Hand-over after the visit to the retail buyer

They want a robot vacuum cleaner that also wipes the floor, with its charging dock and a phone connection, for their own label. Their customers live in flats with hard floors, short carpet and pets, and want the floor done while they are out. They expect 60,000 sets a year.

What it has to do:
- Drive under furniture with 90 mm of clearance, and pass and turn between chair legs 360 mm apart.
- Weigh no more than 3 kg without dust and water.
- Clean for 2 hours on a charge, and recharge overnight, within 8 hours.
- Hold 0.2 l of dust and 0.2 l of water. It must not leave a puddle where it stands.
- Cross door sills of 10 mm.
- Never drive down a stair, and feel furniture before it marks it.
- Find its dock and charge unattended. The dock may take 160 x 160 mm of floor and 100 mm of height.
- Let the owner clear hair from the parts that turn at the floor without tools.
- Keep the 12 mm test finger of IEC 60335-1 off the fan while the dust is being emptied.

The dock must take the buyer's existing mains adapter: 19 V, 0.6 A, barrel plug 5.5 x 2.1 mm with a barrel 9.5 mm long.

The buyer's price allows us about 60 euros of production cost for robot and dock, without the adapter. They would rather lose a clever function than go over it.

The maker moulds plastics and assembles small appliances. Its moulds can have sliding cores, but no unscrewing or collapsing ones. Assembly is by hand with electric screwdrivers, so nothing should need adjusting on the line.

---

**Fitting under the sofa and between the chair legs**

Two numbers shape the body: 90 mm of height and 360 mm between chair legs. A square-nosed body sweeps corners better, but its corners must turn inside 360 mm. That limits its half-width to 180/√2 = 127 mm. My tyres' outer faces stand 123 mm from the middle, so 4 mm would remain for a bumper with its travel. A round body turns on the spot in its own width, so I take a disc of 325 mm, and let side brushes with a 64 mm reach sweep the corners.

For finding its way, a laser turret gives a real map, but it adds about 20 mm to a 78 mm body, which is too tall, and it takes a large bite out of 60 euros. I use a gyroscope and wheel counts for straight lanes, and infrared for walls and dock.

From nose to tail come caster and battery, then the roller between the drive wheels, the dust bin, the fan, and the water tank wrapped round the rear. The battery sits in front because the water sits behind.

**Keeping the nose down**

With tank and bin full I estimate the centre of mass only 1.5 mm ahead of the axle. Four steel plates over the caster, 149 g together and 115 mm ahead of the axle, achieve that. Without them the balance is (2.8 kg x 1.5 - 0.149 x 115) / 2.65 = 5 mm behind the axle, and the nose rises. So small a lead rests on estimated masses: the full robot must be weighed at its caster, and get more steel if that carries too little. Empty, the centre is about 15 mm ahead, so the caster carries 24.5 N x 15 / 109 = 3.4 N.

**Wheels that climb**

Each wheel hangs on a swinging gear case and can drop 22 mm. Its spring is stretched by 31 mm at 0.32 N/mm, which gives 9.9 N. With levers of 43 and 60 mm that is 7 N at the tyre. The empty robot puts 10.6 N on each wheel, so the arms stay up on a flat floor and follow into a dip.

A 4,500 rpm brushed motor has to become 80 rpm, or 0.27 m/s with a 65 mm wheel. Two gear stages would need 7.5:1 each, so a 90-tooth wheel, 54 mm across at module 0.6, in an arm about 41 mm high. Three stages, 12:42, 12:48 and 12:48, give 56:1 and fit. Short carpet should ask about 0.1 N m per wheel, which is 6 N of push in all. The drive gives 0.12 continuously and 0.3 at its peak. At the peak the last mesh carries 300 / 16.8 = 18 N, about 15 MPa in teeth 5 mm wide. The axle runs in two sintered bushes.

A 10 mm sill is the hard case. The lever from its edge to the axle is √(32.5² - 22.5²) = 23.5 mm, so the empty robot needs 10.6 N x 23.5 = 0.25 N m per wheel. Full, it needs 0.32, more than the peak. The bumper's lower edge stands at 11.5 mm, and caster, roller guard and mop plate lead with 28 degree ramps.

**Dust and hair**

The roller carries two rubber blades and two bristle strips. Its 7,000 rpm motor drives it through 9.3:1 at 750 rpm, with 0.045 N m continuous against about 0.04 needed. The side brushes turn at 150 rpm through 17.5:1 and need about 0.025 N m, which is all that their drive is rated for, so their torque on carpet has to be measured before the gearing is settled. A rubber lip trails behind the roller. The guard under it pulls off its clips by hand; the roller then slides 4.3 mm off its drive and drops out. The caster pulls out too.

The bin lifts out from under the lid. Behind its HEPA filter a bought brushless blower of 15 W pulls the air through, and the air leaves by a foam and twelve slots in the flank. Bars over the fan's eye leave gaps of 3.4 mm at most, too narrow even for the tip of the 12 mm finger.

**Water without a pump**

A pump meters water best, but it adds a motor, a hose and a driver. I let felt wicks feed the pad, and close the tank with a plug that holds a duckbill valve. The valve admits air at 0.7 kPa. Water at the 200 ml mark, 51 mm above the floor, makes only 0.5 kPa, so a drying pad should draw water and a wet one should not.

**Feeling furniture and stairs**

The bumper spans 177 degrees and moves 4 mm. Its two springs push with 2.4 N at rest and 3.6 N at the end, so they absorb 12 mJ. The empty robot at full speed carries about 90 mJ, so two solid buffers stop the rest. A rubber band stands 2 mm proud to meet the furniture. Four sensors look down. The front pair leads the caster's contact by 21 mm, and I expect the robot to stop in 18. The side pair leads the wheels by only 17, so at a stair's corner a tyre would pass the edge by 1 mm: these sensors must move forward, or the robot must drive slower.

**The dock**

Two forks reach under the nose and the caster runs between them, so it need not climb. Sprung contacts 89 mm apart meet pads under the robot. The barrel socket has 1 mm of wall before it, so the plug enters by 8.5 of its 9.5 mm. A charging current of 0.5 A leaves 0.1 of the adapter's 0.6 for everything else in dock and robot.

**What 60,000 a year asks of the pieces**

Most housings are moulded in ABS; the windows that infrared must pass are PC and acrylic. Behind the motors' brass pinions the gears are acetal and PA6, set against each other where they mesh. The tyre is TPE moulded over its hub. Contacts and plates are stamped, short shafts headed, rubber lips extruded. Since the moulds cannot unscrew, screws form their own threads in tapered holes, and the undersides of the guard's and mop plate's barbs are formed through small windows. Battery, motors, fan, filter, bushes, dowels and switches are bought.

**Leads, assembly, service**

In the robot, every motor, detector switch and smaller board has its own lead to the main board. Sockets of one series and pole count share one pin-out, so a swapped plug damages nothing. The wheel leads have a loop for the arm's swing.

The chassis is filled mostly from above: steel plates, roller housing, brush drives, wheel arms under their hoods, fan, sensors, main board. The top cover is screwed on from below, then the bumper slides on and its lower strip closes it. Nothing is adjusted. The battery sits behind a door with two screws.

**Check against the brief**

The rear stair sensors, lower gearing, deeper lugs, longer bin and snap-on side brushes named below are not in the model that follows; stairs, sills, dust, hair, run time, docking, phone connection and cost hold up its release.

- Height: met, 79 mm at the lid's finger arch. Width: met, 329 mm over the rubber band as it turns; the brush tufts reach further but bend.
- Mass: met, about 2.5 kg of the 3 allowed.
- Run time: to be tested. 46.1 Wh / 18 W = 2.6 h with a new pack, and 2.05 h with a fifth of its capacity gone, but an average of 18 W needs the fan to run mostly below its 15 W, and the power at which it still cleans has to be found. Cells of 2.6 Ah would cost less, but give only 1.7 h at that age.
- Charge: met, 3.2 Ah / 0.5 A = 6.4 h, and about 7 of the 8 allowed with the slow end.
- Dust: missed. The space before the filter is 0.19 l up to the cover, and only 0.10 l lies below the inlet. Doubling that takes a bin 30 mm longer, and fan and tank leave no room: will the buyer accept 0.10 l?
- Water: about 0.2 l at the top mark, to be measured. Puddles: to be tested.
- Sills: missed when full. The bumper clears 10 mm by 1.5. Climbing is to be tested; the full robot lacks torque from a standstill, and square on, the tyre needs a grip of 1.04. Lower gearing must lift the peak well above 0.32 N m, which costs speed, and deeper lugs must hook over the edge.
- Stairs: to be tested forwards once the side sensors' lead exceeds the stopping distance, missed backwards. No sensor looks down at the rear, so the controller lets the robot reverse only over floor that it has just crossed. But an owner may set it on the dock, which it leaves backwards, so a sensor must also look down on either side of the mop, and the robot must back so slowly that it stops with the mop's front edge still on the floor. The sensors' places, leads and sockets, and that speed, have to be worked out. Full, with its centre of mass only 1.5 mm ahead of the axle, it could otherwise tip over the stair; this too is to be tested.
- Furniture marks: to be tested.
- Docking: to be tested. The nose's weight limits the contact force: about 0.4 N each with a full tank, and perhaps 0.2 N with the bin full too. The contact springs push with about 1 N each even when raised, so a nose that light rides up on them by some 2 mm. The force that the contacts need has to be worked out, and springs and steel plates matched to it.
- Dock size: met, 141 x 138 x 84 mm without the adapter's plug, against 160 x 160 x 100. Adapter: the plug fits; the load, which I estimate at up to 0.57 of its 0.6 A, is to be tested. Phone connection: to be tested, through a radio module on the main board. Neither this module nor the gyroscope is in the model yet; both have to be chosen and placed.
- Hair: met for roller and caster, missed for the side brushes, which are held by a screw each, and for the drive wheels, which stay in. Snap-on hubs must replace the screws, but a push from below lifts a brush's shaft by 0.8 mm, while its case stops the hub after 0.3, so barbs would not catch. A stop above the shaft has to be worked out, with a cover stiff enough to bear the push, as its screws stand at the motor's end. Will the buyer accept wheels that stay in?
- Fan guard: met. Bars 10 mm apart would leave gaps of 8.4 mm, which stop the finger's full width but let its tapered tip in, and the blades begin 8.5 mm below the bars' upper face. So a 1.6 mm bar stands every 5 mm and leaves 3.4 mm. The finger's tip is rounded to a radius of 2 mm and sinks in by 2 - √(2² - 1.7²) = 0.9 mm. The closer bars cost some suction.
- Cost: not costed, so it isn't shown that robot and dock stay within 60 euros; pieces, moulds and assembly have to be priced. No turret, no pump and brushed drive motors serve it.

Two more margins are thin. The caster's stem needs about 1.5 N mm per newton of load to turn, and a hard floor gives about 1.8, so its swivelling has to be tried on smooth floors. A jammed roller draws 3 A through battery plugs rated for 3 A, so the main board switches it off as soon as that lasts half a second, longer than a start should take. A foot on the lid is not in the brief; ribs lead it to the wheels, but it should be tried.

design.py (build123d, millimetres) builds the pieces and their assembly, and ends with product, the parts list, where each made piece names the folder of its shop programs. Its other words: bodies: what moves as one, the first standing still; joins: how the copies of a body hold; joints: a tree, each at 0 in the pose drawn; stops: copies that meet at the end of a range; couples: gears, screws, belts and cables; followers: pushed along until they touch; rolls: how it runs on the floor; springs: their two ends; cables: drawn only; order: each copy with the way it comes from, and how far; show: about six seconds of the product at work; along: threaded on before the wire is fixed; beside: lies by the product; limbs: a latch, tab or flap that bends as part of its piece; yearly: how many are made in a year; spec: the ratings, loads, sizes and flows of such a product; drives: what moves each axis; tools: tool points with their payload. Part 1 of 4:

FILE: design.py
"""Robot vacuum and mop with its dock. The nose points to -x, the robot's left is -y."""
from math import acos, atan2, cos, degrees, hypot, pi, radians, sin, sqrt, tan

from build123d import *


def polar(r, angle, centre=(0, 0)):
    return centre[0] + r * cos(radians(angle)), centre[1] + r * sin(radians(angle))


def pair(*places):
    """Each place on the left, then on the right."""
    return [(x, side * y) for x, y in places for side in SIDES]


SIDES = (-1, 1)
CUT, KEEP = Mode.SUBTRACT, Mode.INTERSECT

# Mouldings, fits and screws
WALL, FLOOR, THIN, RIB, DRAFT = 2, 2.5, 1.8, 1.4, 0.6
PLAY, TIGHT, SNUG, LEAD_IN, LAND = 0.2, 0.06, 0.02, 0.4, 2.8
BIG, SMALL = 2.6, 2.2  # thread-forming screws
LONG = {BIG: 8, SMALL: 6.5}
PILOT = {BIG: 2, SMALL: 1.7}
CLEAR = {BIG: 2.9, SMALL: 2.5}
BOSS = {BIG: 5.6, SMALL: 4.8}
CLIP_T, CLIP_W, BARB, BARB_H = 1.4, 8, 0.8, 2.5

# Body
RADIUS, HEIGHT = 162.5, 78
BELLY, WAIST, SEAM, EAVES = 10, 21, 64, 67.5
NOSE, CEILING, FRONT_R = 14, 68, 150  # raised front floor, underside of the deck, wall behind the bumper
DECK = CEILING + FLOOR
SHOULDER_R, RIM_R, RIM_IN, FLANK_X = 162.1, 158.5, 156.5, 6.5
BOWL = [(153, BELLY), (158.2, 11.7, "via"), (161.3, 16), (RADIUS, WAIST)]
BOWL_IN = [(152.6, BELLY + FLOOR), (156.6, 13.8, "via"), (158.9, 16.8), (159.9, WAIST)]
RIM = [(SHOULDER_R, EAVES), (160.8, 73, "via"), (RIM_R, HEIGHT - 0.4), (RIM_R - 0.4, HEIGHT), (RIM_IN, HEIGHT)]
PAN = [(-44, 72), (-75.4, 82), (-75.4, 114), (-66, 125), (-44, 125), (-40, 129.5), (FLANK_X, 129.5), (FLANK_X, 180)]  # where the floor steps down
CORNER_ANGLE = 55.5
TOP_SCREWS = pair(polar(156, CORNER_ANGLE), (21, 142), (-120, 56))
WELL_D, WELL_TOP = 9, 54
FLOOR_RIBS = [(31, 127.6, 165, 30), (-100, 19, 28, 34)]  # x, from y, to y, top
GAP_LEDGE = (-5, 156)  # at the foot of the gap behind the bumper: front, to y
COVER_R, COVER_END, COVER_SCREWS = 143, -50.4, pair((-98, 16), (-71, 63))
# Two bulkheads shut the fan's room off, so that its air leaves through a foam and the vents in the right flank
BULKHEAD_X, OUTLET_FOAM_Y, OUTLET_FOAM_T = 50, 99, 6
VENT_X, VENT_Y, VENT_PITCH, VENTS, VENT_W, VENT_ROWS = 54, 137, 4.6, 6, 2.2, [(26, 41), (44, 59)]

# Panel, lid and keys
LID_R, LID_TOP, LID_EDGE, LID_FLAT = 147, HEIGHT - 0.3, 73.5, 128
LID_UNDER = LID_TOP - WALL
SPLIT_X, SPLIT_GAP = -66, 1
ARCH_R, ARCH_RISE, ARCH_TILT = 34, 1, 5
HINGE_X, HINGE_Y, HINGE_D, NECK_W, NECK_T, STUB, LID_SWING = -82, 76, 4, 18, 3.6, 4, 90
NECK_TAIL, FRICTION, FRICTION_ANGLE, FRICTION_SQUEEZE = -108, (6, 4, 4), 14, 0.4  # each gooseneck rubs on a rubber pad
LID_RESTS, PANEL_SCREWS = pair((112, 62), (58, 100)), pair((-73, 95), (-73, 57), (-133, 31))
PANEL_SEAT = CEILING + 0.6
KEY_X, KEY_PITCH, KEY_L, KEY_W, DISH_L, DISH_W, DISH_H = -108.5, 25, 16, 23, 47, 27, 0.5
KEYS = [(KEY_X + side * KEY_PITCH / 2, 0) for side in SIDES]
LAMP, LAMP_D = (-112, 37), 5
KEY_TRAVEL, KEY_Z, TACT_H, KEY_BOARD_T = 0.3, LID_UNDER - 0.3, 1.5, 1  # a key rests on its switch, clear of the panel
KEY_BOARD, KEY_SCREWS, KEY_PLUG = (-128, -88, -22, 42), [(KEY_X, -17), (KEY_X, 17)], (-97, 31)
ROCKER = (76, -92)

# Bumper
BUMPER_END, BUMPER_LOW, BUMPER_SEAM, TROUGH, FLANGE_R = -4, 11.5, 21.5, 72.7, 143
WINDOW_Z, WINDOW_H, BAND_Z, BAND_H, BAND_T, TRIM_END = 48, 22.5, 29, 9, 2, -20
BUMP, BUMP_SPRING_Y, BUMP_SPRING_Z, BUMP_SEAT, BUMP_PAD = 4, 22, 28, -139, -157
POST_R, POST_ANGLES = 158.2, (160, 118, 95)
BUMPER_POSTS = pair(*(polar(POST_R, angle) for angle in POST_ANGLES))
PEGS, PEG_D, BUMP_SIDE, BUFFER_Y, BUFFER_TOP = pair((-54, 132)), 4, 3, 10, 34
BUMP_SWITCH = (-137.5, BUMPER_POSTS[1][1], 26)
BUMPER_ROOM = [(RADIUS - FLOOR, BUMPER_SEAM), (159.5, 66.5), (158.4, TROUGH - THIN)]

# Tank and mop
TANK_ANGLE, TANK_TOP, WELD = 49.5, 67, 24
MARKS, MARK_ANGLE, MARK_DEPTH = [(31, 10), (40, 6), (51, 10)], -41, 0.24  # 100, 150 and 200 ml: height, length
KNURL_ANGLES, KNURL_Z = [-47.5 + 0.7 * k for k in range(5)], (19, 23)  # a ribbed patch at each corner of the base
TANK_X, TANK_Y, TANK_IN, LEDGE_X, BAY_X, BAY_Y = 100, 58, 141, 91.5, 88.5, 51.5
LATCH_W, LATCH_SILL, LATCH_LOW, POCKET_Z, POCKET_X, POCKET_Y = 36, 46, 50, 38, 147, 21.5
LATCH_SEAT, LATCH_SCREWS, LATCH_SPRING_X = 63, pair((152.5, 24)), 153.5
FILLER, FILLER_D, PLUG_D, PLUG_TAB, TETHER, TETHER_D = (115, 93), 13, 19, (8, 10), (106, 109), 3
WICKS, WICK_D, WICK_L, MOP_PEGS, MOP_PEG_D, VALVE_D = pair((112, 88)), 5, 7, pair((112, 72)), 4, 4
MOP_R, MOP_SHIFT, MOP_Y, PAD_T, MOP_RIM, MOP_NOTCH = 161, -12, 112, 3, 9, (16, 60, 6.5)  # notch in the rim: from y, to y, floor
MOP_X, MOP_CLIP_Y, TAPES, TAPE, PAD_PILE = 60, 90, pair((88, 42)), (40, 60, 1), 0.5  # the pile is pressed flat on the floor
RAMP_ANGLE = 28  # of the skids that lead caster, roller guard and mop over sills of up to 10

# Wheels
WHEEL_R, WHEEL_W, TRACK, HUB_R, TREAD, LUGS, SPOKES = 32.5, 16, 230, 28.5, 1.5, 20, 6
PIVOT, PIVOT_D, PIVOT_L, PIVOT_Y, DROP = (-60, 18), 4, 40, 81, 21
ARM_Y, CASE_H, COLLAR, ROOF = 88.5, 15.5, 20.2, 52.8
ARM_TILT, CASE_R, CASE_NOSE_R = -4.7, ROOF - WHEEL_R, 15.3
WHEEL_GEARS = [(0.6, 12, 42), (0.6, 12, 48), (0.7, 12, 48)]  # module, pinion, wheel: 56 to 1
WHEEL_LAYERS = [(2.6, 5.3), (5.9, 9.2), (9.9, 14.9)]
CASE_SCREWS = [(21.5, 0), (-43, -13), (-65.5, 10.5)]
AXLE_D, AXLE_END_D, AXLE_Z, BUSH_D, BUSH_L, BUSH_Z = 5, 4, (4.6, 22, 32), 8, 5, (4.6, 15.2)
HORN_X, HORN_Z, HORN_T, FINGER_X, ANCHOR_X = -60.8, 61, 3, -67.5, 8
HOOD = (-71.5, 35.5, 87.6, 108.5, 125)  # inside: front, rear, inner wall, wall beside the case, wall beside the tyre
HOOD_SCREWS, DROP_SWITCH = [(-48, 117), (42, 96), (42, 116)], (-44.8, 99.5, 58)
SHIFT, BACKLASH, PIN_D, PIN_HEAD = 0.4, 0.15, 2, (3.2, 0.8)
SHAFT_D, SHAFT_FLAT, GLUE_GAP = 2, 0.7, 0.02  # the motors have D-cut shafts
MOTOR_D, MOTOR_L, MOTOR_HOLES, MOTOR_TAP, MOTOR_BOSS = 24.4, 30.8, 17, 3.5, 6.4  # size 370
FLAT_D, FLAT_L = 32, 19.5  # size 500

# Caster, pads, battery and boards
CASTER_X, TRAIL, CASTER_D, CASTER_W, FORK_R, STEM_D = -115, 6, 20, 12, 18, 4
CASTER_ROOF, CASTER_TOP, STEM_Z, CLIP_SCREW = 27.5, 42.5, (21, 47), (CASTER_X, 13)
# Steel plates over the caster keep the nose down, and the pads on the dock, with tank and bin full
WEIGHT, WEIGHTS, WEIGHT_Z, WEIGHT_SCREWS = (41, 44, 3), 4, 40, [(CASTER_X + way * 12.5, 0) for way in SIDES]
WEIGHT_SLOT = (-4.5, 4.5, -4.5, 17.5)  # about the stem: the caster's guide and its clip stand up into the plates
PAD_X, PAD_Y, PAD_L, PAD_W, TAB = -110, 44.5, 18, 14, 3
LEG_W, STRIP_T, BLADE_L = 4.8, 0.5, 8  # each pad ends in a blade for a push-on receptacle, DIN 46244 4.8 x 0.5
CELL_X, PACK, PACK_L, BATTERY_ROOM, DOOR_SCREWS = -72, 37, 68, (19.1, 40), pair((-72, 46.5))
MAIN_BOARD, MAIN_Z, MAIN_T, MAIN_SCREWS = (-122, -30, -52, 52), 56, 1.6, pair((-45, 46), (-108, 26))
SIDE_PLUGS = {"corner sensor": -108, "brush": -97.5, "side sensor": -87, "side cliff": -74.5, "wheel": -61}  # x along each side edge
FRONT_PLUGS = {"left bump": -39.5, "left cliff": -30, "pads": -20, "nose sensor": 12, "right cliff": 30, "right bump": 39.5}  # y along the edge
REAR_PLUGS = {"roller": -34, "bin sensor": -23, "rocker": -11.5, "fan": -0.5, "keys": 13}
BATTERY_PLUG, SENSOR_PLUG_Z, DOCK_PLUG_Z = (CELL_X, 37.5), 62, 14
SENSOR_W, SENSOR_T, SENSOR_SEAT, SENSOR_Z, BIN_SENSOR_DROP = 18, 1.2, 45, 48, 9
EYE_Y, RECEIVER_Z, SHADE_W, SHADE_L, SHADE_LOW = 3.4, 55, 13.2, 12.2, SENSOR_Z - 3.3
SENSORS = [(*polar(141.5, 180 + angle), 180 + angle) for angle in (75, 31, 0, -31, -75)] + [(40, -71, 90)]  # the last watches the bin
CLIFFS = [(-130, -33, -90), (-130, 33, 90), (-17, -137.5, 0), (-17, 137.5, 0)]  # the front ones lead the caster by 21; it stops in 18
CLIFF_CUP, CLIFF_W, CLIFF_Z, CLIFF_SCREW, CLIFF_EYE, CLIFF_PANE = (15, 9), 11, 23, 12.5, 3.4, 1.2
SWITCH_L, SWITCH_W, SWITCH_H, SWITCH_EAR, PLUNGER, PLUNGER_TRAVEL = 6.5, 8, 5.8, 6, 4, 3

# Side brushes
BRUSH, BRUSH_R, BRUSH_POSE = (-95, 100), 64, 176
BRUSH_GEARS, BRUSH_LAYERS, BRUSH_JOURNAL = [(0.4, 12, 56), (0.5, 12, 45)], [(5.6, 8.1), (2, 5)], 4.6  # 17.5 to 1
BRUSH_CASE_Z, BRUSH_CASE_H, BRUSH_SCREWS, BRUSH_SHAFT, BRUSH_SQUARE = 17, 9, pair((-31, 19.5)), 7, 4.6
BRUSH_SWELL = 0.1  # comes off both journals of the shaft, whose PA6 swells in the damp
BRUSH_HUB_Z, BRUSH_HUB_TOP, TUFT_Z, TUFT_TILT, TUFT_W, TUFT_H = 4, 11, 9.2, 15, 3, 2.6

# Roller, bin and fan
ROLLER_X, ROLLER_R, ROLLER_Y, CORE_D, CORE_BORE, CAP_D, TANG, JOURNAL = -15, 19, 64.5, 20, 7.2, 24, (6, 4.2), 5
BRISTLE_R, TANG_L, TANG_TAPER, ROLLER_SHIFT, BLOCK_L = 19.6, 4.5, 8, 4.3, 8  # with the guard off, the roller slides off its drive and drops out
TUNNEL_R, TUNNEL_Y, GEARBOX_Y, GEARBOX_H, NECK_D, BLOCK_D = 20.5, 71, 73, 10, 13, 12
ROLLER_GEARS, ROLLER_LAYERS, ROLLER_LEAN = [(0.6, 12, 56), (0.7, 14, 28)], [(6.9, 9.6), (2.3, 6.3)], 82  # 9.3 to 1
GEARBOX_SCREWS, GEARBOX_EAR = [(-17, 25.5), (21.5, 24.5)], (13, -79.5)
TUNNEL_SCREWS, GUARD_CLIP_Y, GUARD_CATCH, GUARD_HOLD = [(-41.5, 0), *pair((11, 69))], 24, 27.4, 24
GUARD_LOW, GUARD_NOSE, LET_GO, GRIPS, GRIP_D = 6.6, -50, 55, pair((-56, 60)), 15  # a finger in each hollow pulls the guard off with 11 N
SQUEEGEE_X, SQUEEGEE_T = 4.6, 1.4
BIN_X, BIN_L, BIN_W, BIN_TOP, HANDLE_Y, HANDLE_T, BIN_CATCH = 40, 50, 124, 68, 45, 4.4, 10
BIN_KEY, BIN_HINGE, KNUCKLE_R, KNUCKLE_W, BIN_PIN_L = 8, (65, 67.4), 2.6, 12, 18  # cut front corners let it in one way round only
COVER_SWING, COVER_HEEL, BIN_LATCH_SWING = 140, 4.5, 7
BIN_Z = BELLY + FLOOR
MOUTH_W, MOUTH_H, LIP, INLET_Z, OUTLET_Z, GASKET_T, SQUEEZED = 64, 14, 5, 49, 55, 3, 2
GASKET_W, GASKET_GAP = 2.5, 2.4  # narrow seals of soft open-cell foam let the bin out with half the robot's weight
FILTER_X, FILTER_T, FILTER_RIM, FOAM_T, FOAM_W, FOAM_PINCH = 10.9, 10, 3, 3, 111, 0.8
FAN_X, FAN_D, FAN_H, FAN_EYE, FAN_SCREWS, FAN_BAR_Y = 100, 62, 29, 26, pair((93, 41)), 5
FAN_Z = BIN_Z + GASKET_T
DUCT_Z = FAN_Z + FAN_H + SQUEEZED

# Dock, about the middle of its tower
DOCK, DOCK_TURN = (278, 174), 32
DOCK_Y, DOCK_TIP, DOCK_LOW, SLOT_X, SLOT_Y = 69, -117, 0.6, -53, 27
TOWER_L, TOWER_R, PLINTH, TOWER_TOP, TOWER_DRAFT = 48, 21, 13, 84, 2
RAMP = [(DOCK_TIP, 3.5), (-92, 8.5), (-TOWER_L / 2, 11)]
CONTACT_X, CONTACT_L, CONTACT_W, CONTACT_TOP, DOCK_LAMPS = -82, 17, 11, 13.8, [(2, 0), (8, -25)]
JACK_Z, PLATE_W, PLATE_H = 13, 15, 21
SOLE_Z, SOLE_T, CARRIER_Z, CARRIER_STOP, CARRIER_W = 1, 1.2, 5.4, 7, 16
ROCK, ROCK_D, CONTACT_SWING, CONTACT_SPRING_X = (-40, 6.2), 2.4, 5, 2.4  # each contact rocks 3 down about a pivot near the tower
DOCK_POSTS, DOCK_POST_TOP, SOLE_SCREWS, FEET = pair((-8, 40)), 62, pair((-29, 36)), pair((-98, 46), (8, 50))
FORK_SCREWS, FORK_SCREW_L = pair((CONTACT_X, 55.5)), 4.5
DOCK_BOARD_X, DOCK_BOARD = 6.5, (-61.5, 24, 6, 81.5)
BEAM_Z, BEAM_PITCH, SLIT, BAFFLE_PLATE, BAFFLE_PEGS, BAFFLE_PEG_D = 54, 10, 1.5, 12, (-20, 20), 2.4


# ---------------------------------------------------------------- sketches and features
def outline(points):
    """A closed sketch through the points; one marked "via" lies on an arc between its neighbours."""
    ring, edges = [*points, points[0]], []
    for k, (a, b) in enumerate(zip(ring, ring[1:])):
        if len(b) == 3:
            edges.append(Edge.make_three_point_arc(a, b[:2], ring[k + 2]))
        elif len(a) == 2:
            edges.append(Edge.make_line(a, b))
    with BuildSketch() as s:
        add(Face(Wire(edges)))
    return s.sketch


def panel(x0, x1, y0, y1, r=0):
    with BuildSketch() as s:
        with Locations(((x0 + x1) / 2, (y0 + y1) / 2)):
            RectangleRounded(abs(x1 - x0), abs(y1 - y0), r) if r else Rectangle(abs(x1 - x0), abs(y1 - y0))
    return s.sketch


def centred(length, width, r=0):
    return panel(-length / 2, length / 2, -width / 2, width / 2, r)


def discs(d, places=((0, 0),), bore=0):
    with BuildSketch() as s:
        with Locations(*places):
            Circle(d / 2)
            if bore:
                Circle(bore / 2, mode=CUT)
    return s.sketch


def grown(sketch, amount):
    with BuildSketch() as s:
        add(sketch)
        offset(amount=amount, kind=Kind.INTERSECTION)
    return s.sketch


def belt(*circles):
    """The outline of a belt round circles (centre, radius), given anticlockwise."""
    leaves = [degrees(atan2(b[1] - a[1], b[0] - a[0]) - acos((ra - rb) / hypot(b[0] - a[0], b[1] - a[1])))
              for (a, ra), (b, rb) in zip(circles, circles[1:] + circles[:1])]
    points = []
    for k, (centre, r) in enumerate(circles):
        start = leaves[k - 1]
        points += [polar(r, start, centre), (*polar(r, start + (leaves[k] - start) % 360 / 2, centre), "via"), polar(r, leaves[k], centre)]
    return outline(points)


def sector(angle, r=250):
    return outline([(0, 0), polar(r, -angle), (r, 0, "via"), polar(r, angle)])


def rise(sketch, z0, z1, mode=Mode.ADD, draft=DRAFT, on=Plane.XY, tip=False, both=False):
    """Extrudes a sketch from z0 to z1, narrowing by its draft. tip: the sketch is the small end. both: left and right."""
    solids = []
    for face in sketch.faces():
        solid = Solid.extrude(face.moved(Pos(Z=z0)), (0, 0, z1 - z0))
        if draft:
            walls = [f for f in solid.faces() if abs(f.normal_at().Z) < 0.5]
            solid = solid.draft(walls, Plane((0, 0, z1 if tip else z0), z_dir=(0, 0, z1 - z0)), draft)
        solids.append(solid.moved(on.location))
    add(solids + [solid.mirror(Plane.XZ) for solid in solids if both], mode=mode)


def turn(profile, mode=Mode.ADD, at=((0, 0),)):
    """Revolves a profile of (radius, z) about z at each place."""
    solid = Solid.revolve(outline(profile).face().moved(Plane.XZ.location), 360, Axis.Z)
    add([solid.moved(Pos(*place)) for place in at], mode=mode)


def across(points, width, mode=Mode.ADD, y=0):
    """Extrudes a side view of (x, z) across y."""
    rise(outline(points), -y - width / 2, -y + width / 2, mode, 0, Plane.XZ)


def bore(d, mouth, end, at=((0, 0),), lead=LEAD_IN, land=None):
    """A cored hole with a lead-in at its mouth. With land, only so much at its far end is without draft."""
    way, r = 1 if end > mouth else -1, d / 2
    wide = r + (abs(end - mouth) - land) * tan(radians(DRAFT + 0.2)) if land else r
    turn([(0, mouth), (wide + lead, mouth), (wide, mouth + way * lead), *([(r, end - way * land)] if land else []), (r, end), (0, end)], CUT, at)


def holes(d, at, z0, z1):
    rise(discs(d, at), z0, z1, CUT, 0)


def pilots(screw, mouth, end, at=((0, 0),)):
    """Tapered holes for thread-forming screws."""
    r, step = PILOT[screw] / 2 + 0.03, 0.3 if end > mouth else -0.3
    turn([(0, mouth), (r + 0.3, mouth), (r, mouth + step), (r - abs(end - mouth) * tan(radians(DRAFT)), end), (0, end)], CUT, at)


def bosses(screw, at, root, tip, depth=None):
    """Bosses for thread-forming screws, cored down to their root or by depth."""
    rise(discs(BOSS[screw], at), root, tip, tip=True)
    pilots(screw, tip, root if depth is None else tip + (depth if root > tip else -depth), at)


def clip(face, y, root, catch, way, ramp=0):
    """A snap arm whose barb reaches past the wall at x = face, toward way, beyond the height catch. With a ramp, a pull frees it."""
    up = 1 if catch > root else -1
    x, hook = lambda out: face + way * out, lambda out: catch + up * out * tan(radians(ramp))
    tip = hook(BARB) + up * BARB_H
    with BuildPart() as arm:
        rise(panel(x(-PLAY - CLIP_T), x(2), y - CLIP_W / 2, y + CLIP_W / 2), root, tip, tip=True)
        across([(x(-2 * PLAY), root), (x(-PLAY), hook(-PLAY)), (x(BARB), hook(BARB)), (x(BARB), hook(BARB) + up * 0.5), (x(-0.4), tip), (x(4), tip), (x(4), root)],
               2 * CLIP_W, CUT, y)
    add(arm.part)


def clip_window(face, y, way):
    """The opening through which the mould forms the underside of a barb."""
    return panel(face - way * 2 * PLAY, face + way * (BARB + 0.6), y - CLIP_W / 2 - 0.3, y + CLIP_W / 2 + 0.3)


def involute(module, teeth, shift):
    """A 20 degree spur gear with a tooth on +x, thinned by half the backlash."""
    pitch = module * teeth / 2
    base, tip, root = pitch * cos(radians(20)), pitch + module * (1 + shift), pitch - module * (1.25 - shift)
    roll = lambda r: tan(acos(base / r)) - acos(base / r)
    half = lambda r: degrees((pi / 2 + 2 * shift * tan(radians(20)) - BACKLASH / 2) / teeth + roll(pitch) - roll(max(r, base)))
    start = max(root, base)
    flank = [(root, ())] * (root < base - 0.02) + [(start if root < base - 0.02 else root, ()), ((start + tip) / 2, ("via",)), (tip, ())]
    return outline([(*polar(r, 360 * k / teeth + side * half(r)), *mark) for k in range(teeth) for side in SIDES for r, mark in flank[::-side]])


def pinion(stage):
    return involute(stage[0], stage[1], SHIFT)


def gear(stage, toward):
    """The large wheel of a stage, with a gap that faces the given angle."""
    return involute(stage[0], stage[2], -SHIFT).rotate(Axis.Z, toward + 180 / stage[2])


def centres(stage):
    return stage[0] * (stage[1] + stage[2]) / 2


def tip_r(stage):
    return stage[0] * (stage[2] / 2 + 1 - SHIFT)


def lighten(stage, hub, face, depth):
    """Cores a gear between hub and rim."""
    rise(discs(2 * (tip_r(stage) - 2.25 * stage[0] - 1.6), bore=hub), face, face + depth, CUT, 2)


def strip(points, width):
    """A bent contact strip through corner points (x, z) on its middle line."""
    with BuildSketch() as s:
        with BuildLine():
            FilletPolyline(*points, radius=1.5 * STRIP_T)
        trace(line_width=STRIP_T)
    rise(s.sketch, -width / 2, width / 2, draft=0, on=Plane.XZ)


# ---------------------------------------------------------------- chassis and covers
def bay(front, side, inner, angle, inset=0):
    """The crescent that the tank fills."""
    wedge = sector(angle).moved(Pos(inset / sin(radians(angle)), 0))
    return (wedge & panel(front + inset, 200, -200, 200)) - (discs(2 * (inner + inset)) & panel(0, 200, -side - inset, side + inset))


def front_plan(inset=0):
    return discs(2 * (FRONT_R - inset)) + discs(34 - 2 * inset, pair(BRUSH))


def chassis_plan(inset=0):
    with BuildSketch() as s:
        add(front_plan(inset))
        add(discs(2 * RADIUS + 16) & panel(FLANK_X + inset, 200, -200, 200))
        add(bay(BAY_X, BAY_Y, TANK_IN - 0.5, TANK_ANGLE + 0.2, -inset), mode=CUT)
        for side in SIDES:
            add(panel(-200, BUMP_SEAT + inset, side * BUMP_SPRING_Y - 5 - inset, side * BUMP_SPRING_Y + 5 + inset), mode=CUT)
    return s.sketch


def raised_plan():
    return outline([(-200, -180), *[(x, -y) for x, y in PAN[::-1]], *PAN, (-200, 180)])


def hood_plan(wall=0):
    front, rear, inner, beside_case, beside_tyre = HOOD
    return panel(front - wall, rear + wall, inner - wall, beside_case + wall) + panel(-rear - wall, rear + wall, inner - wall, beside_tyre + wall)


def brush_frame(side):
    """The side brush's axis, with -x along its gear train."""
    return Pos(BRUSH[0], side * BRUSH[1]) * Rot(Z=90 * side)


def spot(frame, point):
    return tuple((frame * Pos(*point)).position)[:2]


BRUSH_BOSSES = [spot(brush_frame(side), point) for side in SIDES for point in BRUSH_SCREWS]
CLIFF_FRAMES = [Pos(x, y) * Rot(Z=angle) for x, y, angle in CLIFFS]
SENSOR_FRAMES = [Pos(x, y) * Rot(Z=angle) for x, y, angle in SENSORS]
BIN_SENSOR = SENSOR_FRAMES.pop() * Pos(Z=-BIN_SENSOR_DROP)  # looks across the bin just under the inlet
BATTERY_ROOF, PADS = NOSE + PACK + 0.8, pair((PAD_X, PAD_Y))
BULKHEAD_NOTCHES = [(72, 4, 5), (ROCKER[1], 7, 3.6)]  # for the leads of fan and rocker: y, width, depth
PLUG_NOTCH = panel(CELL_X - 6.5, CELL_X + 6.5, BATTERY_ROOM[1] - 7, BATTERY_ROOM[1] + 4)
ROLLER_BAY = (centred(2 * TUNNEL_R, 2 * TUNNEL_Y) + panel(-TUNNEL_R, TUNNEL_R, -HOOD[2] + THIN, -GEARBOX_Y + PLAY)
              + panel(-BLOCK_D / 2 - 0.1, BLOCK_D / 2 + 0.1, 0, TUNNEL_Y + BLOCK_L / 2 + ROLLER_SHIFT + 1.2)).moved(Pos(ROLLER_X, 0))


def bin_plan(inset=0):
    with BuildSketch() as s:
        Rectangle(BIN_L - 2 * inset, BIN_W - 2 * inset)
        chamfer(s.vertices().group_by(Axis.X)[0], BIN_KEY - inset * (2 - sqrt(2)))
        fillet(s.vertices().group_by(Axis.X)[-1], 4.5 - inset)
    return s.sketch


def bin_ends():
    """Room for the latch and the hinge of the bin's cover."""
    return panel(-CLIP_W / 2 - 3, CLIP_W / 2 + 3, -BIN_W / 2 - 5.2, 0), panel(-BIN_PIN_L / 2 - 1, BIN_PIN_L / 2 + 1, 0, BIN_HINGE[0] + COVER_HEEL + 0.6)


def vent_plan():
    """The vents as their slide sees them."""
    with BuildSketch() as s:
        for low, top in VENT_ROWS:
            with Locations((VENT_X + VENT_PITCH * (VENTS - 1) / 2, (low + top) / 2)), GridLocations(VENT_PITCH, 0, VENTS, 1):
                RectangleRounded(VENT_W, top - low, 0.8)
    return s.sketch


def make_chassis():
    low, high = BELLY + FLOOR, NOSE + FLOOR
    battery = panel(CELL_X - BATTERY_ROOM[0], CELL_X + BATTERY_ROOM[0], -BATTERY_ROOM[1], BATTERY_ROOM[1], 2)
    well, latch_room, hinge_room = (plan.moved(Pos(BIN_X, 0)) for plan in (bin_plan(-0.4), *bin_ends()))
    with BuildPart() as p:
        rise(chassis_plan(), WAIST, CEILING)
        rise(chassis_plan(), WAIST, BELLY)
        turn([(0, BELLY), *BOWL, (SHOULDER_R - 0.05, SEAM), (RIM_IN - 1, SEAM), (RIM_IN - 1.1, CEILING), (0, CEILING)], KEEP)
        rise(raised_plan() - panel(FLANK_X - 0.5, 200, -200, 200), BELLY, NOSE, CUT)
        with BuildPart(mode=CUT):
            rise(chassis_plan(FLOOR), CEILING, low)
            turn([(0, low), *BOWL_IN, (160.4, CEILING), (0, CEILING)], KEEP)
            rise(grown(raised_plan(), FLOOR), low, high, CUT)
            rise(discs(WELL_D + 2 * WALL, TOP_SCREWS), BELLY, WELL_TOP, CUT, 1.5)
            rise(grown(battery, WALL), NOSE, BATTERY_ROOF + WALL, CUT)
            rise(discs(2 * (FORK_R + 1 + WALL), [(CASTER_X, 0)]) + panel(CASTER_X, CELL_X, -6, 6), NOSE, CASTER_ROOF + WALL, CUT)
            rise(discs(GRIP_D + 2 * THIN, GRIPS), NOSE, NOSE + 4 + THIN, CUT)
            for x, start, end, top in [*FLOOR_RIBS, (BULKHEAD_X, BIN_W / 2 + 1.5, 165, CEILING)]:
                rise(panel(x - RIB / 2, x + RIB / 2, start, end), BELLY, top, CUT, tip=True, both=True)
            # Two pairs of ribs hold the outlet foam
            for y in (OUTLET_FOAM_Y + way * (OUTLET_FOAM_T + RIB) / 2 for way in SIDES):
                for x0, x1 in ((BULKHEAD_X, BULKHEAD_X + 4), (BAY_X - FLOOR - 3.5, BAY_X)):
                    rise(panel(x0, x1, y - RIB / 2, y + RIB / 2), BELLY, SEAM, CUT, tip=True)
        rise(panel(GAP_LEDGE[0], FLANK_X + 1, FRONT_R - 1.5, GAP_LEDGE[1]), WAIST, WAIST - WALL, both=True)
        # Collars round the wheels and the roller, bin well, fan seat
        rise(hood_plan(THIN), COLLAR, low, draft=-DRAFT, both=True)
        rise(panel(ROLLER_X - TUNNEL_R - THIN, ROLLER_X + TUNNEL_R + THIN, -HOOD[2] + 1, TUNNEL_Y + THIN), low, ROLLER_R, tip=True)
        rise(bin_plan(-0.4 - FLOOR).moved(Pos(BIN_X, 0)), low, CEILING)
        rise(discs(FAN_D + 4.6, [(FAN_X, 0)]), low, FAN_Z + 5)
        rise(well, CEILING, low, CUT)
        rise(discs(FAN_D + 0.6, [(FAN_X, 0)]) + panel(FAN_X - FAN_D / 2 + 1, FAN_X - 11.7, 0, 40), FAN_Z + 5, low, CUT, tip=True)
        rise(hood_plan(), COLLAR, BELLY - 1, CUT, -DRAFT, both=True)
        rise(ROLLER_BAY, ROLLER_R, BELLY - 1, CUT, -DRAFT)
        rise(battery, NOSE - 1, BATTERY_ROOF, CUT)
        rise(discs(2 * FORK_R + 2, [(CASTER_X, 0)]), NOSE - 1, CASTER_ROOF, CUT)
        rise(discs(WELL_D, TOP_SCREWS), BELLY - 0.1, WELL_TOP - WALL, CUT, 1.5)
        holes(CLEAR[BIG], TOP_SCREWS, WELL_TOP - WALL, WELL_TOP)
        rise(discs(GRIP_D, GRIPS), NOSE - 1, NOSE + 4, CUT)
        duct = MOUTH_W / 2 + LIP + 1.5
        rise(panel(BIN_X - BIN_L / 2 - 4, BIN_X, -duct, duct), CEILING, GUARD_HOLD, CUT, tip=True)
        rise(panel(BIN_X, BIN_X + BIN_L / 2 + 4, 1.2 - duct, duct - 1.2), CEILING, OUTLET_Z - MOUTH_H / 2 - LIP - 0.3, CUT, tip=True)
        rise(latch_room, CEILING, SENSOR_Z - BIN_SENSOR_DROP - 8, CUT, tip=True)
        rise(hinge_room, CEILING, BIN_HINGE[1] - KNUCKLE_R - 1, CUT, tip=True)
        for y, width, depth in BULKHEAD_NOTCHES:
            rise(centred(2 * RIB + 2, width).moved(Pos(BULKHEAD_X, y)), CEILING, CEILING - depth, CUT, tip=True)
        # Seats of the roller's bearings and catches of its guard
        rise(discs(NECK_D + 0.1, [(ROLLER_X, ROLLER_R)]), TUNNEL_Y - 1, GEARBOX_Y, CUT, 0, Plane.XZ)
        catch = ROLLER_X - GUARD_CATCH
        rise(panel(catch - THIN, catch, GUARD_CLIP_Y - 6, GUARD_CLIP_Y + 6), low, GUARD_HOLD, both=True)
        for way in SIDES:
            face = ROLLER_X + way * GUARD_CATCH
            rise(panel(face - way * 3.2, face, GUARD_CLIP_Y - 4.6, GUARD_CLIP_Y + 4.6), BELLY - 1, GUARD_HOLD, CUT, 0, both=True)
        # Saddles of the arms' pivot pins
        end = PIVOT_Y + PIVOT_L
        for y0, y1 in ((PIVOT_Y + 0.6, PIVOT_Y + 3.4), (end - 4.4, end - 1.4), (end + 0.3, end + 2.4)):
            rise(panel(PIVOT[0] - 4.5, PIVOT[0] + 4.5, y0, y1), low, COLLAR, both=True)
        for side in SIDES:
            r = PIVOT_D / 2 + 0.08
            across([(PIVOT[0] - r - 0.3, COLLAR + 0.1), (PIVOT[0] - r, COLLAR - 0.5), (PIVOT[0] - r, PIVOT[1]), (PIVOT[0], PIVOT[1] - r, "via"), (PIVOT[0] + r, PIVOT[1]),
                    (PIVOT[0] + r, COLLAR - 0.5), (PIVOT[0] + r + 0.3, COLLAR + 0.1)],
                   PIVOT_L - 1, CUT, side * (PIVOT_Y + end - 1) / 2)
        # Bosses
        bosses(BIG, pair(*HOOD_SCREWS), low, COLLAR)
        bosses(BIG, [*TUNNEL_SCREWS, GEARBOX_EAR], low, ROLLER_R)
        bosses(BIG, BRUSH_BOSSES, high, BRUSH_CASE_Z + BRUSH_CASE_H - WALL)
        bosses(SMALL, [spot(frame, (CLIFF_SCREW, 0)) for frame in CLIFF_FRAMES], high, CLIFF_Z)
        for places, root, top in ((MAIN_SCREWS, high, MAIN_Z), (FAN_SCREWS, low, DUCT_Z)):
            bosses(BIG, places, root, top, LONG[BIG] + 1)
            rise(discs(3.8, places), BELLY, top - LONG[BIG] - 3, CUT)
        rise(discs(BOSS[BIG], DOOR_SCREWS + COVER_SCREWS), high, NOSE + LONG[BIG] + 1, tip=True)
        pilots(BIG, NOSE, NOSE + LONG[BIG] - 0.5, DOOR_SCREWS + COVER_SCREWS)
        rise(discs(STEM_D + 4, [(CASTER_X, 0)]), CASTER_ROOF + WALL, CASTER_TOP)
        bore(STEM_D + 0.15, CASTER_ROOF, CASTER_TOP, [(CASTER_X, 0)], land=LAND)
        bosses(SMALL, [CLIP_SCREW], CASTER_ROOF + WALL, CLIP_Z, LONG[SMALL] - 1)
        rise(discs(2.6, [CLIP_SCREW]), CASTER_ROOF, CLIP_Z - LONG[SMALL] - 0.5, CUT)
        bosses(BIG, WEIGHT_SCREWS, CASTER_ROOF + WALL, WEIGHT_Z)
        for way in SIDES:
            rise(centred(RIB, 6).moved(Pos(CASTER_X + way * 11, 13)), CASTER_ROOF + WALL, WEIGHT_Z, tip=True, both=True)
        # Holders and windows of the infrared boards, seats of the bumper's switches and springs
        for frames, root in ((SENSOR_FRAMES, high), ([BIN_SENSOR], low + BIN_SENSOR_DROP)):
            with Locations(*frames):
                rise(panel(-3, 7, 7.2, 7.2 + RIB), root, SENSOR_SEAT + 7, tip=True, both=True)
                rise(centred(SENSOR_T + PLAY, SENSOR_W), SENSOR_SEAT + 7, SENSOR_SEAT, CUT, tip=True)
        with Locations(*SENSOR_FRAMES):
            rise(panel(3, 10, -SHADE_W / 2 - 0.1, SHADE_W / 2 + 0.1), CEILING, SHADE_LOW, CUT, tip=True)
        with Locations(*pair(BUMP_SWITCH[:2])):
            rise(panel(-8, 5, -7, 7), CEILING, BUMP_SWITCH[2] - 1, CUT, tip=True)
            add(seat(high, BUMP_SWITCH[2]))
        rise(discs(4.4, [(BUMP_SPRING_Y, BUMP_SPRING_Z)]), BUMP_SEAT + 1, BUMP_SEAT - 9, draft=3, on=Plane.YZ, both=True)
        # Buffers that take the bumper's knocks
        buffer = discs(2 * BUMPER_ROOM[0][0], [(BUMP, 0)]) & panel(-200, 1 - FRONT_R, BUFFER_Y, BUFFER_Y + WALL)
        rise(buffer, WAIST, BUFFER_TOP, both=True)
        # Shelves and stops for the tank
        rise(panel(BAY_X - 1, TANK_IN, BAY_Y - 1, TANK_Y - 0.6) & discs(2 * TANK_IN - 1.4), WAIST, WAIST - WALL, both=True)
        for height in (WELD + 2, BELLY + 2):
            rise(panel(BAY_X - 1, LEDGE_X, 78, 80), WAIST, height, both=True)
        # Openings
        with Locations(*CLIFF_FRAMES):
            rise(centred(CLIFF_CUP[0] + PLAY, CLIFF_CUP[1] + PLAY, 1.5), NOSE, high, CUT, 0)
        rise(discs(BRUSH_SHAFT + 7, pair(BRUSH)), high, BRUSH_CASE_Z)
        bore(BRUSH_SHAFT + 3.6, BRUSH_CASE_Z, NOSE, pair(BRUSH))
        with Locations(*PEGS):
            r = PEG_D / 2  # the slots flare, so that a knock from the side moves the bumper too
            rise(belt(((0, 0), r), *[((x, y * BUMP_SIDE), r + 0.2) for x, y in ((BUMP_SIDE, -1), (BUMP + 0.3, -1), (BUMP + 0.3, 1), (BUMP_SIDE, 1))]), NOSE, high, CUT, 0)
        with Locations(*PADS):
            rise(panel(-PAD_L / 2 - TAB - 1, PAD_L / 2 + TAB + 2.5, -3.7, 3.7, 1), NOSE, high, CUT, 0)
        rise(PLUG_NOTCH, BATTERY_ROOF + WALL + 1, BATTERY_ROOF - 14, CUT)
        rise(vent_plan(), -RADIUS, -VENT_Y, CUT, on=Plane.XZ, tip=True)
    return p.part


def seat(root, top):
    """A boss and a cradle for a detector switch whose plunger points to -x."""
    with BuildPart() as p:
        rise(centred(RIB, SWITCH_W + PLAY + 2 * RIB).moved(Pos(1.5, 0)), root, top + 2, tip=True)
        rise(centred(8, SWITCH_W + PLAY), top + 2.1, top, CUT, tip=True)
        bosses(SMALL, [(SWITCH_EAR, 0)], root, top)
    return p.part


FRICTION_R = SPLIT_X + SPLIT_GAP / 2 - HINGE_X + NECK_T - FRICTION_SQUEEZE
FRICTION_SEAT = polar(FRICTION_R + FRICTION[2], -FRICTION_ANGLE, (HINGE_X, LID_EDGE))


def neck_slot(side):
    low, top = (polar(way * 3.2, 90 - FRICTION_ANGLE, FRICTION_SEAT) for way in SIDES)
    with BuildPart() as p:
        across([(HINGE_X - 7, low[1]), low, top, (HINGE_X - 7, top[1])], NECK_W + 0.8, y=side * HINGE_Y)
    return p.part


def make_top_cover():
    with BuildPart() as p:
        turn([(160.2, SEAM), (SHOULDER_R - 0.05, SEAM), *RIM, (RIM_IN - 1.3, DECK), (0, DECK), (0, CEILING), (157, CEILING), (157.5, 73), (158.7, 73), (160.1, 68.2)])
        rise(panel(-200, FLANK_X, -200, 200), HEIGHT + 1, SEAM - 1, CUT, tip=True)
        rise(front_plan() & panel(-200, FLANK_X + 1, -200, 200), CEILING, DECK, draft=0)
        rise(sector(TANK_ANGLE + 0.2), SEAM - 1, EAVES, CUT, 2)
        # Ribs that centre it in the chassis and guide the tank
        with Locations(*[Rot(Z=side * angle) for side in SIDES for angle in (70, 86)]):
            rise(panel(156, 160.1, -RIB / 2, RIB / 2), 73.2, SEAM - 2.5)
        rise(panel(TANK_X + 2, 130, TANK_Y + 2, TANK_Y + 2 + RIB), CEILING, TANK_TOP + 2 * PLAY, both=True)
        with Locations(Pos(Z=BIN_SENSOR_DROP) * BIN_SENSOR):  # and ribs that keep the bin's sensor down
            rise(panel(-2.5, 2, 7.2, 7.2 + RIB), CEILING, CEILING - BIN_SENSOR_DROP, both=True)
        corner = belt((TOP_SCREWS[1], BOSS[BIG] / 2), (polar(RADIUS, CORNER_ANGLE), BOSS[BIG] / 2))
        rise(corner & discs(2 * (RADIUS - FLOOR)), 73.2, WELL_TOP, tip=True, both=True)
        turn([(150, DECK), (RIM_IN - 1.3, DECK), (RIM_IN, HEIGHT), (150, HEIGHT)], CUT)
        rise(discs(BOSS[BIG], TOP_SCREWS[2:]), CEILING, WELL_TOP, tip=True)
        pilots(BIG, WELL_TOP, CEILING, TOP_SCREWS)
        # Bin opening and switch cut-out
        rise((bin_plan(-0.6) + bin_ends()).moved(Pos(BIN_X, 0)), CEILING, DECK, CUT, 0)
        rise(centred(12.9, 19.2).moved(Pos(*ROCKER)), CEILING, DECK, CUT, 0)
        # Hinge saddles, and slots for the goosenecks
        r = HINGE_D / 2 + 0.1
        for y in (HINGE_Y + way * (NECK_W / 2 + 2.1) for way in SIDES):
            rise(panel(HINGE_X - r - THIN, HINGE_X + r + THIN, y - 1.7, y + 1.7), DECK, LID_UNDER - 0.1, both=True)
        across([(HINGE_X - r - 0.1, LID_TOP), (HINGE_X - r, LID_EDGE), (HINGE_X, LID_EDGE - r, "via"), (HINGE_X + r, LID_EDGE), (HINGE_X + r + 0.1, LID_TOP)],
               2 * (HINGE_Y + NECK_W), CUT)
        # The friction pads' seats face the hinge's axis
        x, z = FRICTION_SEAT
        rise(panel(x - 1, x + WALL, HINGE_Y - FRICTION[0] / 2 - 1, HINGE_Y + FRICTION[0] / 2 + 1), CEILING, z - FRICTION[1] / 2 - 0.5, both=True)
        add([neck_slot(side) for side in SIDES], mode=CUT)
        # Room for the latch's ramp
        across([(155, CEILING), (157.6, CEILING), (157.6, 69.6)], 16, CUT)
        holes(CLEAR[SMALL], PANEL_SCREWS, CEILING, DECK)
        holes(4.6, PANEL_SCREWS, CEILING, PANEL_SEAT)
        rise(discs(BOSS[SMALL], KEY_SCREWS), CEILING, DECK - 6.5)
        pilots(SMALL, DECK, DECK - 6.5, KEY_SCREWS)
        rise(centred(9, 14, 1).moved(Pos(*KEY_PLUG)), CEILING, DECK, CUT, 0)
    return p.part


def crown(inset=0):
    """Side view of the disc that panel and lid are cut from, or of the hollow under it."""
    r, top = LID_R - inset, LID_TOP - inset
    return [(0, LID_EDGE), (r, LID_EDGE), (r - 0.1, top - 1.9 + inset / 4), ((r + LID_FLAT) / 2, top - 0.5 + inset / 16, "via"), (LID_FLAT, top), (0, top)]


def key_plan():
    """A key, with its round end toward +x."""
    with BuildSketch() as s:
        Rectangle(KEY_L, KEY_W)
        fillet(s.vertices().group_by(Axis.X)[-1], 8)
        fillet(s.vertices().group_by(Axis.X)[0], 1.5)
    return s.sketch


KEY_FRAMES = [Pos(*place) * Rot(Z=angle) for place, angle in zip(KEYS, (180, 0))]
ARCH = Plane((LID_R, 0, LID_TOP + ARCH_RISE - ARCH_R), x_dir=(0, 1, 0), z_dir=(cos(radians(ARCH_TILT)), 0, sin(radians(ARCH_TILT))))


def make_panel():
    with BuildPart() as p:
        turn(crown())
        turn(crown(WALL), CUT)
        rise(panel(SPLIT_X - SPLIT_GAP / 2, 200, -200, 200), LID_EDGE, HEIGHT, CUT, 0)
        rise(centred(DISH_L, DISH_W, 10).moved(Pos(KEY_X, 0)), LID_TOP, LID_TOP - DISH_H, CUT, 60)
        with Locations(*KEY_FRAMES):
            rise(grown(key_plan(), PLAY), LID_UNDER, LID_TOP, CUT, 0)
        holes(LAMP_D + 0.1, [LAMP], LID_UNDER, LID_TOP)
        rise(discs(BOSS[SMALL], PANEL_SCREWS), LID_UNDER, DECK, tip=True)
        pilots(SMALL, DECK, LID_UNDER, PANEL_SCREWS)
    return p.part


def make_lid():
    front = SPLIT_X + SPLIT_GAP / 2
    inner, axis, r = front - HINGE_X, (HINGE_X, LID_EDGE), HINGE_D / 2
    outer, foot = inner + NECK_T, r + inner * tan(radians(DRAFT))
    low = LID_EDGE - sqrt(inner ** 2 - foot ** 2)
    with BuildPart() as p:
        turn(crown())
        with BuildPart():
            rise(discs(2 * ARCH_R), -22, 6, draft=0, on=ARCH)
            turn([(0, LID_EDGE), (LID_R, LID_EDGE), (LID_R - 0.3, HEIGHT + 2), (0, HEIGHT + 2)], KEEP)
        turn(crown(WALL), CUT)
        rise(discs(2 * (ARCH_R - WALL)), -22, 8, CUT, 0, ARCH)
        rise(panel(-200, front, -200, 200), LID_EDGE, HEIGHT, CUT, 0)
        # Ribs and rests
        for x, y in ((-52, 112), (0, 124), (96, 80)):
            rise(centred(1.2, 2 * y).moved(Pos(x, 0)), LID_UNDER, LID_EDGE)
        rise(discs(6, LID_RESTS, 3.6), LID_UNDER, DECK)
        for y in (HINGE_Y + way * (NECK_W / 2 - 1.2) for way in (-1, 0, 1)):
            rise(panel(front + 1, 50, y - RIB / 2, y + RIB / 2), LID_UNDER, DECK + 1, both=True)
        # Goosenecks with their pins. They bear the 8.5 N on the open lid's edge that tips the robot up.
        for side in SIDES:
            with BuildPart():
                across([(front, LID_UNDER + 0.5), (front, LID_EDGE), (*polar(inner, -40, axis), "via"), (HINGE_X + foot, low),
                        (HINGE_X + r, LID_EDGE), (HINGE_X, LID_EDGE + r, "via"), (HINGE_X - r, LID_EDGE), (HINGE_X - foot, low),
                        (*polar(inner, NECK_TAIL + 5, axis), "via"), polar(inner, NECK_TAIL, axis), polar(outer, NECK_TAIL, axis), (*polar(outer, -45, axis), "via"),
                        (HINGE_X + outer, LID_EDGE), (HINGE_X + outer + 0.1, LID_UNDER + 0.5)], 2 * NECK_W, y=side * HINGE_Y)
                rise(centred(60, NECK_W).moved(Pos(HINGE_X, side * HINGE_Y)), HEIGHT, LID_EDGE - outer - 1, KEEP)
                rise(discs(HINGE_D - 0.1, [axis]), -side * HINGE_Y - NECK_W / 2 - STUB, -side * HINGE_Y + NECK_W / 2 + STUB, draft=0, on=Plane.XZ)
    return p.part

def make_key():
    """z = 0 is the top of its flange."""
    top = HEIGHT - KEY_Z
    with BuildPart() as p:
        rise(key_plan(), 0, top, draft=2)
        chamfer(p.edges().group_by(Axis.Z)[-1], 0.4)
        rise(grown(key_plan(), 1.2), 0, -1.2, draft=0)
        rise(grown(key_plan(), -1.3), -1.2, top - 1.6, CUT, 2)
        rise(discs(2), top - 1.6, DECK + KEY_BOARD_T + TACT_H - KEY_Z, draft=2, tip=True)
    return p.part


def make_light_guide():
    with BuildPart() as p:
        turn([(0, WALL), (LAMP_D / 2 - 0.05, WALL), (LAMP_D / 2, 0), (LAMP_D / 2 + 1.2, 0), (LAMP_D / 2 + 1.1, -1.2), (1.5, -1.2), (1.4, -2), (0, -2)])
    return p.part


# ---------------------------------------------------------------- bumper
def window_side(inset=0):
    """Side view of the window: it widens toward the nose by the draft of its slide."""
    r = WINDOW_H / 2 - inset
    return belt(((TRIM_END - WINDOW_H / 2, WINDOW_Z), r), ((-230, WINDOW_Z), r + 200 * tan(radians(DRAFT))))


def make_bumper():
    under, y = TROUGH - THIN, BUMP_SPRING_Y
    with BuildPart() as p:
        turn([(RADIUS, BUMPER_SEAM), *RIM, (RIM_IN - 1, TROUGH), (FLANGE_R + 1, TROUGH), (FLANGE_R, TROUGH - 0.7), (FLANGE_R - 0.05, under), *BUMPER_ROOM[::-1]])
        rise(panel(BUMPER_END, 200, -200, 200), HEIGHT + 1, BUMPER_SEAM, CUT, tip=True)
        # Screw posts and spring seats, which also back the window
        for angle in POST_ANGLES:
            post = belt((polar(POST_R, angle), BOSS[SMALL] / 2), (polar(RADIUS, angle), BOSS[SMALL] / 2))
            rise(post & discs(2 * (RADIUS - WALL)), under + 0.5, BUMPER_SEAM, tip=True, both=True)
        x, post_y = BUMPER_POSTS[1]  # a flat for the switch's plunger
        rise(centred(RIB, 2 * BUMP_SIDE).moved(Pos(x + (BOSS[SMALL] - RIB) / 2 + 0.1, post_y)), under + 0.5, BUMPER_SEAM, tip=True, both=True)
        for way in SIDES:
            rib = panel(-RADIUS, BUMP_PAD, y + way * 2, y + way * 4.7) + panel(-RADIUS, BUMP_PAD + 2.5, y + way * 3.5, y + way * 4.7)
            rise(rib & discs(2 * (RADIUS - WALL)), under + 0.5, BUMPER_SEAM, tip=True, both=True)
        with BuildPart(mode=CUT):
            rise(window_side(), -200, 200, draft=0, on=Plane.XZ)
            turn([(0, BUMPER_SEAM), *BUMPER_ROOM, (0, under)], CUT)
        pilots(SMALL, BUMPER_SEAM, BUMPER_SEAM + 12, BUMPER_POSTS)
    return p.part


def make_window():
    with BuildPart() as p:
        turn([(RADIUS, BUMPER_SEAM), RIM[0], (BUMPER_ROOM[1][0] + 0.05, BUMPER_ROOM[1][1]), (BUMPER_ROOM[0][0] + 0.05, BUMPER_SEAM)])
        rise(window_side(0.1), -200, 200, KEEP, 0, Plane.XZ)
    return p.part


BAND_R = RADIUS - 0.05
BAND_ANGLE = degrees(acos(-TRIM_END / RADIUS) - BAND_H / 2 / RADIUS)


def make_band():
    with BuildPart() as p:
        rise(sector(BAND_ANGLE).rotate(Axis.Z, 180), -BAND_H / 2, BAND_H / 2, draft=0)
        for side in SIDES:
            rise(discs(BAND_H), RADIUS - 5, RADIUS + 5, draft=0, on=Plane((0, 0, 0), z_dir=(*polar(1, 180 + side * BAND_ANGLE), 0)))
        rise(discs(2 * (BAND_R + BAND_T), bore=2 * BAND_R), -BAND_H, BAND_H, KEEP, 0)
    return p.part


def make_bumper_strip():
    top, seat_z = BUMPER_LOW + WALL, BUMPER_SEAM - WALL
    with BuildPart() as p:
        # Its inner edge is a ramp, which presses the dock's contacts down as the robot backs off
        turn([(FRONT_R - 2, top - 0.5), (FRONT_R + 3, BUMPER_LOW), (160.2, BUMPER_LOW), (161.2, 12, "via"), (161.7, 13), (RADIUS, BUMPER_SEAM),
              (RADIUS - WALL, BUMPER_SEAM), (159.7, top), (FRONT_R - 2.1, top)])
        rise(panel(BUMPER_END, 200, -200, 200), BUMPER_LOW - 1, BUMPER_SEAM, CUT, tip=True)
        with BuildPart():
            rise(discs(7.4, BUMPER_POSTS), top, BUMPER_SEAM, tip=True)
            rise(discs(2 * RADIUS - 2.4), top, BUMPER_SEAM, KEEP, 0)
        rise(discs(4.9, BUMPER_POSTS), BUMPER_LOW, seat_z, CUT, tip=True)
        holes(CLEAR[SMALL], BUMPER_POSTS, seat_z, BUMPER_SEAM)
        # Pegs that run in the chassis's slots
        x, y = PEGS[1]
        rise(belt(((x, y), 3.5), ((x - 3, y + 10), 5)), BUMPER_LOW, top, draft=0, both=True)
        rise(discs(PEG_D, PEGS), top, NOSE + FLOOR + 1, draft=0)
    return p.part


# ---------------------------------------------------------------- tank and mop
def tank_plan(inset=0):
    return bay(TANK_X, TANK_Y, TANK_IN, TANK_ANGLE, inset)


def tank_side(inset=0):
    return [(0, WELD), (RADIUS - 0.03 - inset, WELD), (SHOULDER_R - 0.1 - inset, TANK_TOP), (0, TANK_TOP)]


PLUG_SEAT, HOLLOW_D = TANK_TOP - WALL - 0.5, 15
HOLLOW = (FILLER[0], FILLER[1] - PLUG_D / 2 - PLUG_TAB[1] - 2)
TETHER_END = (TETHER[0] - FILLER[0], TETHER[1] - FILLER[1])


def plug_plan(more=0):
    """The plug's flange with its tab and its tether."""
    r = PLUG_TAB[0] / 2
    tab = belt(((0, 0), r + more), ((0, r - PLUG_D / 2 - PLUG_TAB[1]), r + more))
    return discs(PLUG_D + 2 * more) + tab + belt(((0, 0), 2 + more), (TETHER_END, 2.6 + more))


def make_tank():
    with BuildPart() as p:
        rise(tank_plan(), WELD, TANK_TOP)
        turn(tank_side(), KEEP)
        with BuildPart(mode=CUT):
            rise(tank_plan(WALL), WELD, TANK_TOP - WALL)
            turn(tank_side(WALL), KEEP)
            rise(panel(POCKET_X - THIN, 170, -POCKET_Y - THIN, POCKET_Y + THIN), TANK_TOP, POCKET_Z - WALL, CUT)
            rise(panel(POCKET_X - THIN, 170, -POCKET_Y - 9, POCKET_Y + 9), TANK_TOP, LATCH_SEAT - WALL, CUT)
            rise(discs(BOSS[BIG], LATCH_SCREWS), LATCH_SEAT, LATCH_SEAT - LONG[BIG] - 2.5, CUT)
            rise(plug_plan(0.7 + THIN).moved(Pos(*FILLER)), TANK_TOP, PLUG_SEAT - WALL, CUT)
            rise(discs(HOLLOW_D + 2 * THIN, [HOLLOW]) + discs(TETHER_D + 2 * THIN, [TETHER]), TANK_TOP, PLUG_SEAT - 4 - THIN, CUT)
        # Latch pocket, its window and spring peg
        with BuildPart(mode=CUT):
            rise(panel(POCKET_X, 170, -POCKET_Y, POCKET_Y), TANK_TOP, POCKET_Z)
            rise(panel(POCKET_X, 170, -POCKET_Y - 7, POCKET_Y + 7), TANK_TOP, LATCH_SEAT)
            rise(discs(2 * (RADIUS - WALL - 0.1)), TANK_TOP, POCKET_Z, KEEP)
        rise(panel(155, 170, -LATCH_W / 2, LATCH_W / 2), TANK_TOP, LATCH_SILL, CUT, tip=True)
        rise(discs(4, [(LATCH_SPRING_X, 0)]), POCKET_Z, POCKET_Z + 4, draft=5)
        pilots(BIG, LATCH_SEAT, LATCH_SEAT - LONG[BIG] - 1, LATCH_SCREWS)
        # Filler, with a finger hollow under the plug's tab and a blind hole for its tether
        rise(plug_plan(0.7).moved(Pos(*FILLER)), TANK_TOP, PLUG_SEAT, CUT, 3)
        rise(discs(HOLLOW_D, [HOLLOW]), TANK_TOP, PLUG_SEAT - 4, CUT, 10)
        bore(TETHER_D, PLUG_SEAT, PLUG_SEAT - 4, [TETHER], 0.2, LAND)
        holes(FILLER_D, [FILLER], TANK_TOP - 6, TANK_TOP)
        # Level marks
        for z, length in MARKS:
            r = RADIUS - 0.03 - (z - WELD) * tan(radians(DRAFT)) - MARK_DEPTH
            arc = degrees(length / RADIUS) / 2
            rise((sector(arc) - discs(2 * r)).rotate(Axis.Z, MARK_ANGLE + arc), z - 0.4, z + 0.4, CUT, 0)
    return p.part


def make_tank_base():
    with BuildPart() as p:
        rise(tank_plan(), WELD, BELLY)
        rise(bay(LEDGE_X, BAY_Y + 0.5, TANK_IN, TANK_ANGLE) & panel(0, 135, -104, 104), WELD, WAIST, draft=0)
        turn([(0, BELLY), *BOWL[:-1], (RADIUS - 0.1, WAIST), (RADIUS - 0.03, WELD), (0, WELD)], KEEP)
        # The tongue that locates the tank for welding
        rise(tank_plan(WALL + 0.1) & discs(2 * (RADIUS - WALL - 0.15)), WELD, WELD + 1.5, draft=3)
        with BuildPart(mode=CUT):
            rise(tank_plan(WALL + 1.2), WELD + 1.5, BELLY + WALL)
            turn([(0, BELLY + WALL), (BOWL_IN[0][0], BELLY + WALL), BOWL_IN[1], (158.9, 16.7), (RADIUS - WALL - 1.25, WELD + 1.5), (0, WELD + 1.5)], KEEP)
        # Seats of the wicks and sockets for the mop's pegs; nothing hangs under the belly
        rise(discs(WICK_D + 3.2, WICKS), BELLY + WALL, BELLY + WALL + 1.5)
        bore(WICK_D - 0.6, BELLY, BELLY + WALL + 1.5, WICKS, 0.3, LAND)
        rise(discs(MOP_PEG_D + 3.6, MOP_PEGS), BELLY + WALL, BELLY + 4.5 + THIN)
        bore(MOP_PEG_D + PLAY, BELLY, BELLY + 4.5, MOP_PEGS)
        with Locations(*[Rot(Z=side * angle) for side in SIDES for angle in KNURL_ANGLES]):
            rise(panel(RADIUS - 0.3, RADIUS + 1, -0.5, 0.5), *KNURL_Z, CUT, 0)
    return p.part


def make_latch():
    top, half, back = TANK_TOP - 0.2, LATCH_W / 2 - PLAY, POCKET_X + 0.4
    button = panel(back, 170, -half, half) & discs(2 * SHOULDER_R)
    wings = panel(back, 170, -POCKET_Y + 0.4, POCKET_Y - 0.4) & discs(2 * (RADIUS - WALL - 0.6))
    with BuildPart() as p:
        rise(button + wings, LATCH_SEAT, LATCH_LOW)
        rise(button, LATCH_SEAT, top)
        rise(panel(back + THIN, 156.6, half, POCKET_Y), LATCH_LOW, LATCH_SEAT - THIN, CUT, both=True)
        across([(154.3, top), (158.6, EAVES + 2), (159.2, EAVES + 2), (159.3, top)], 14)
        rise(panel(-half + WALL, half - WALL, LATCH_LOW + 2.5, top - WALL, 1), SHOULDER_R, back + WALL, CUT, on=Plane.YZ)
        rise(panel(158, 170, WALL - half, half - WALL) & discs(2 * SHOULDER_R + 1.6), LATCH_LOW + 2.5, LATCH_LOW)  # the lip that the thumb presses
        rise(discs(4, [(LATCH_SPRING_X, 0)]), LATCH_LOW, LATCH_LOW - 3, draft=5)
        rise(discs(2, [(LATCH_SPRING_X, 0)]), LATCH_LOW - 3, LATCH_LOW, CUT, 3)
    return p.part
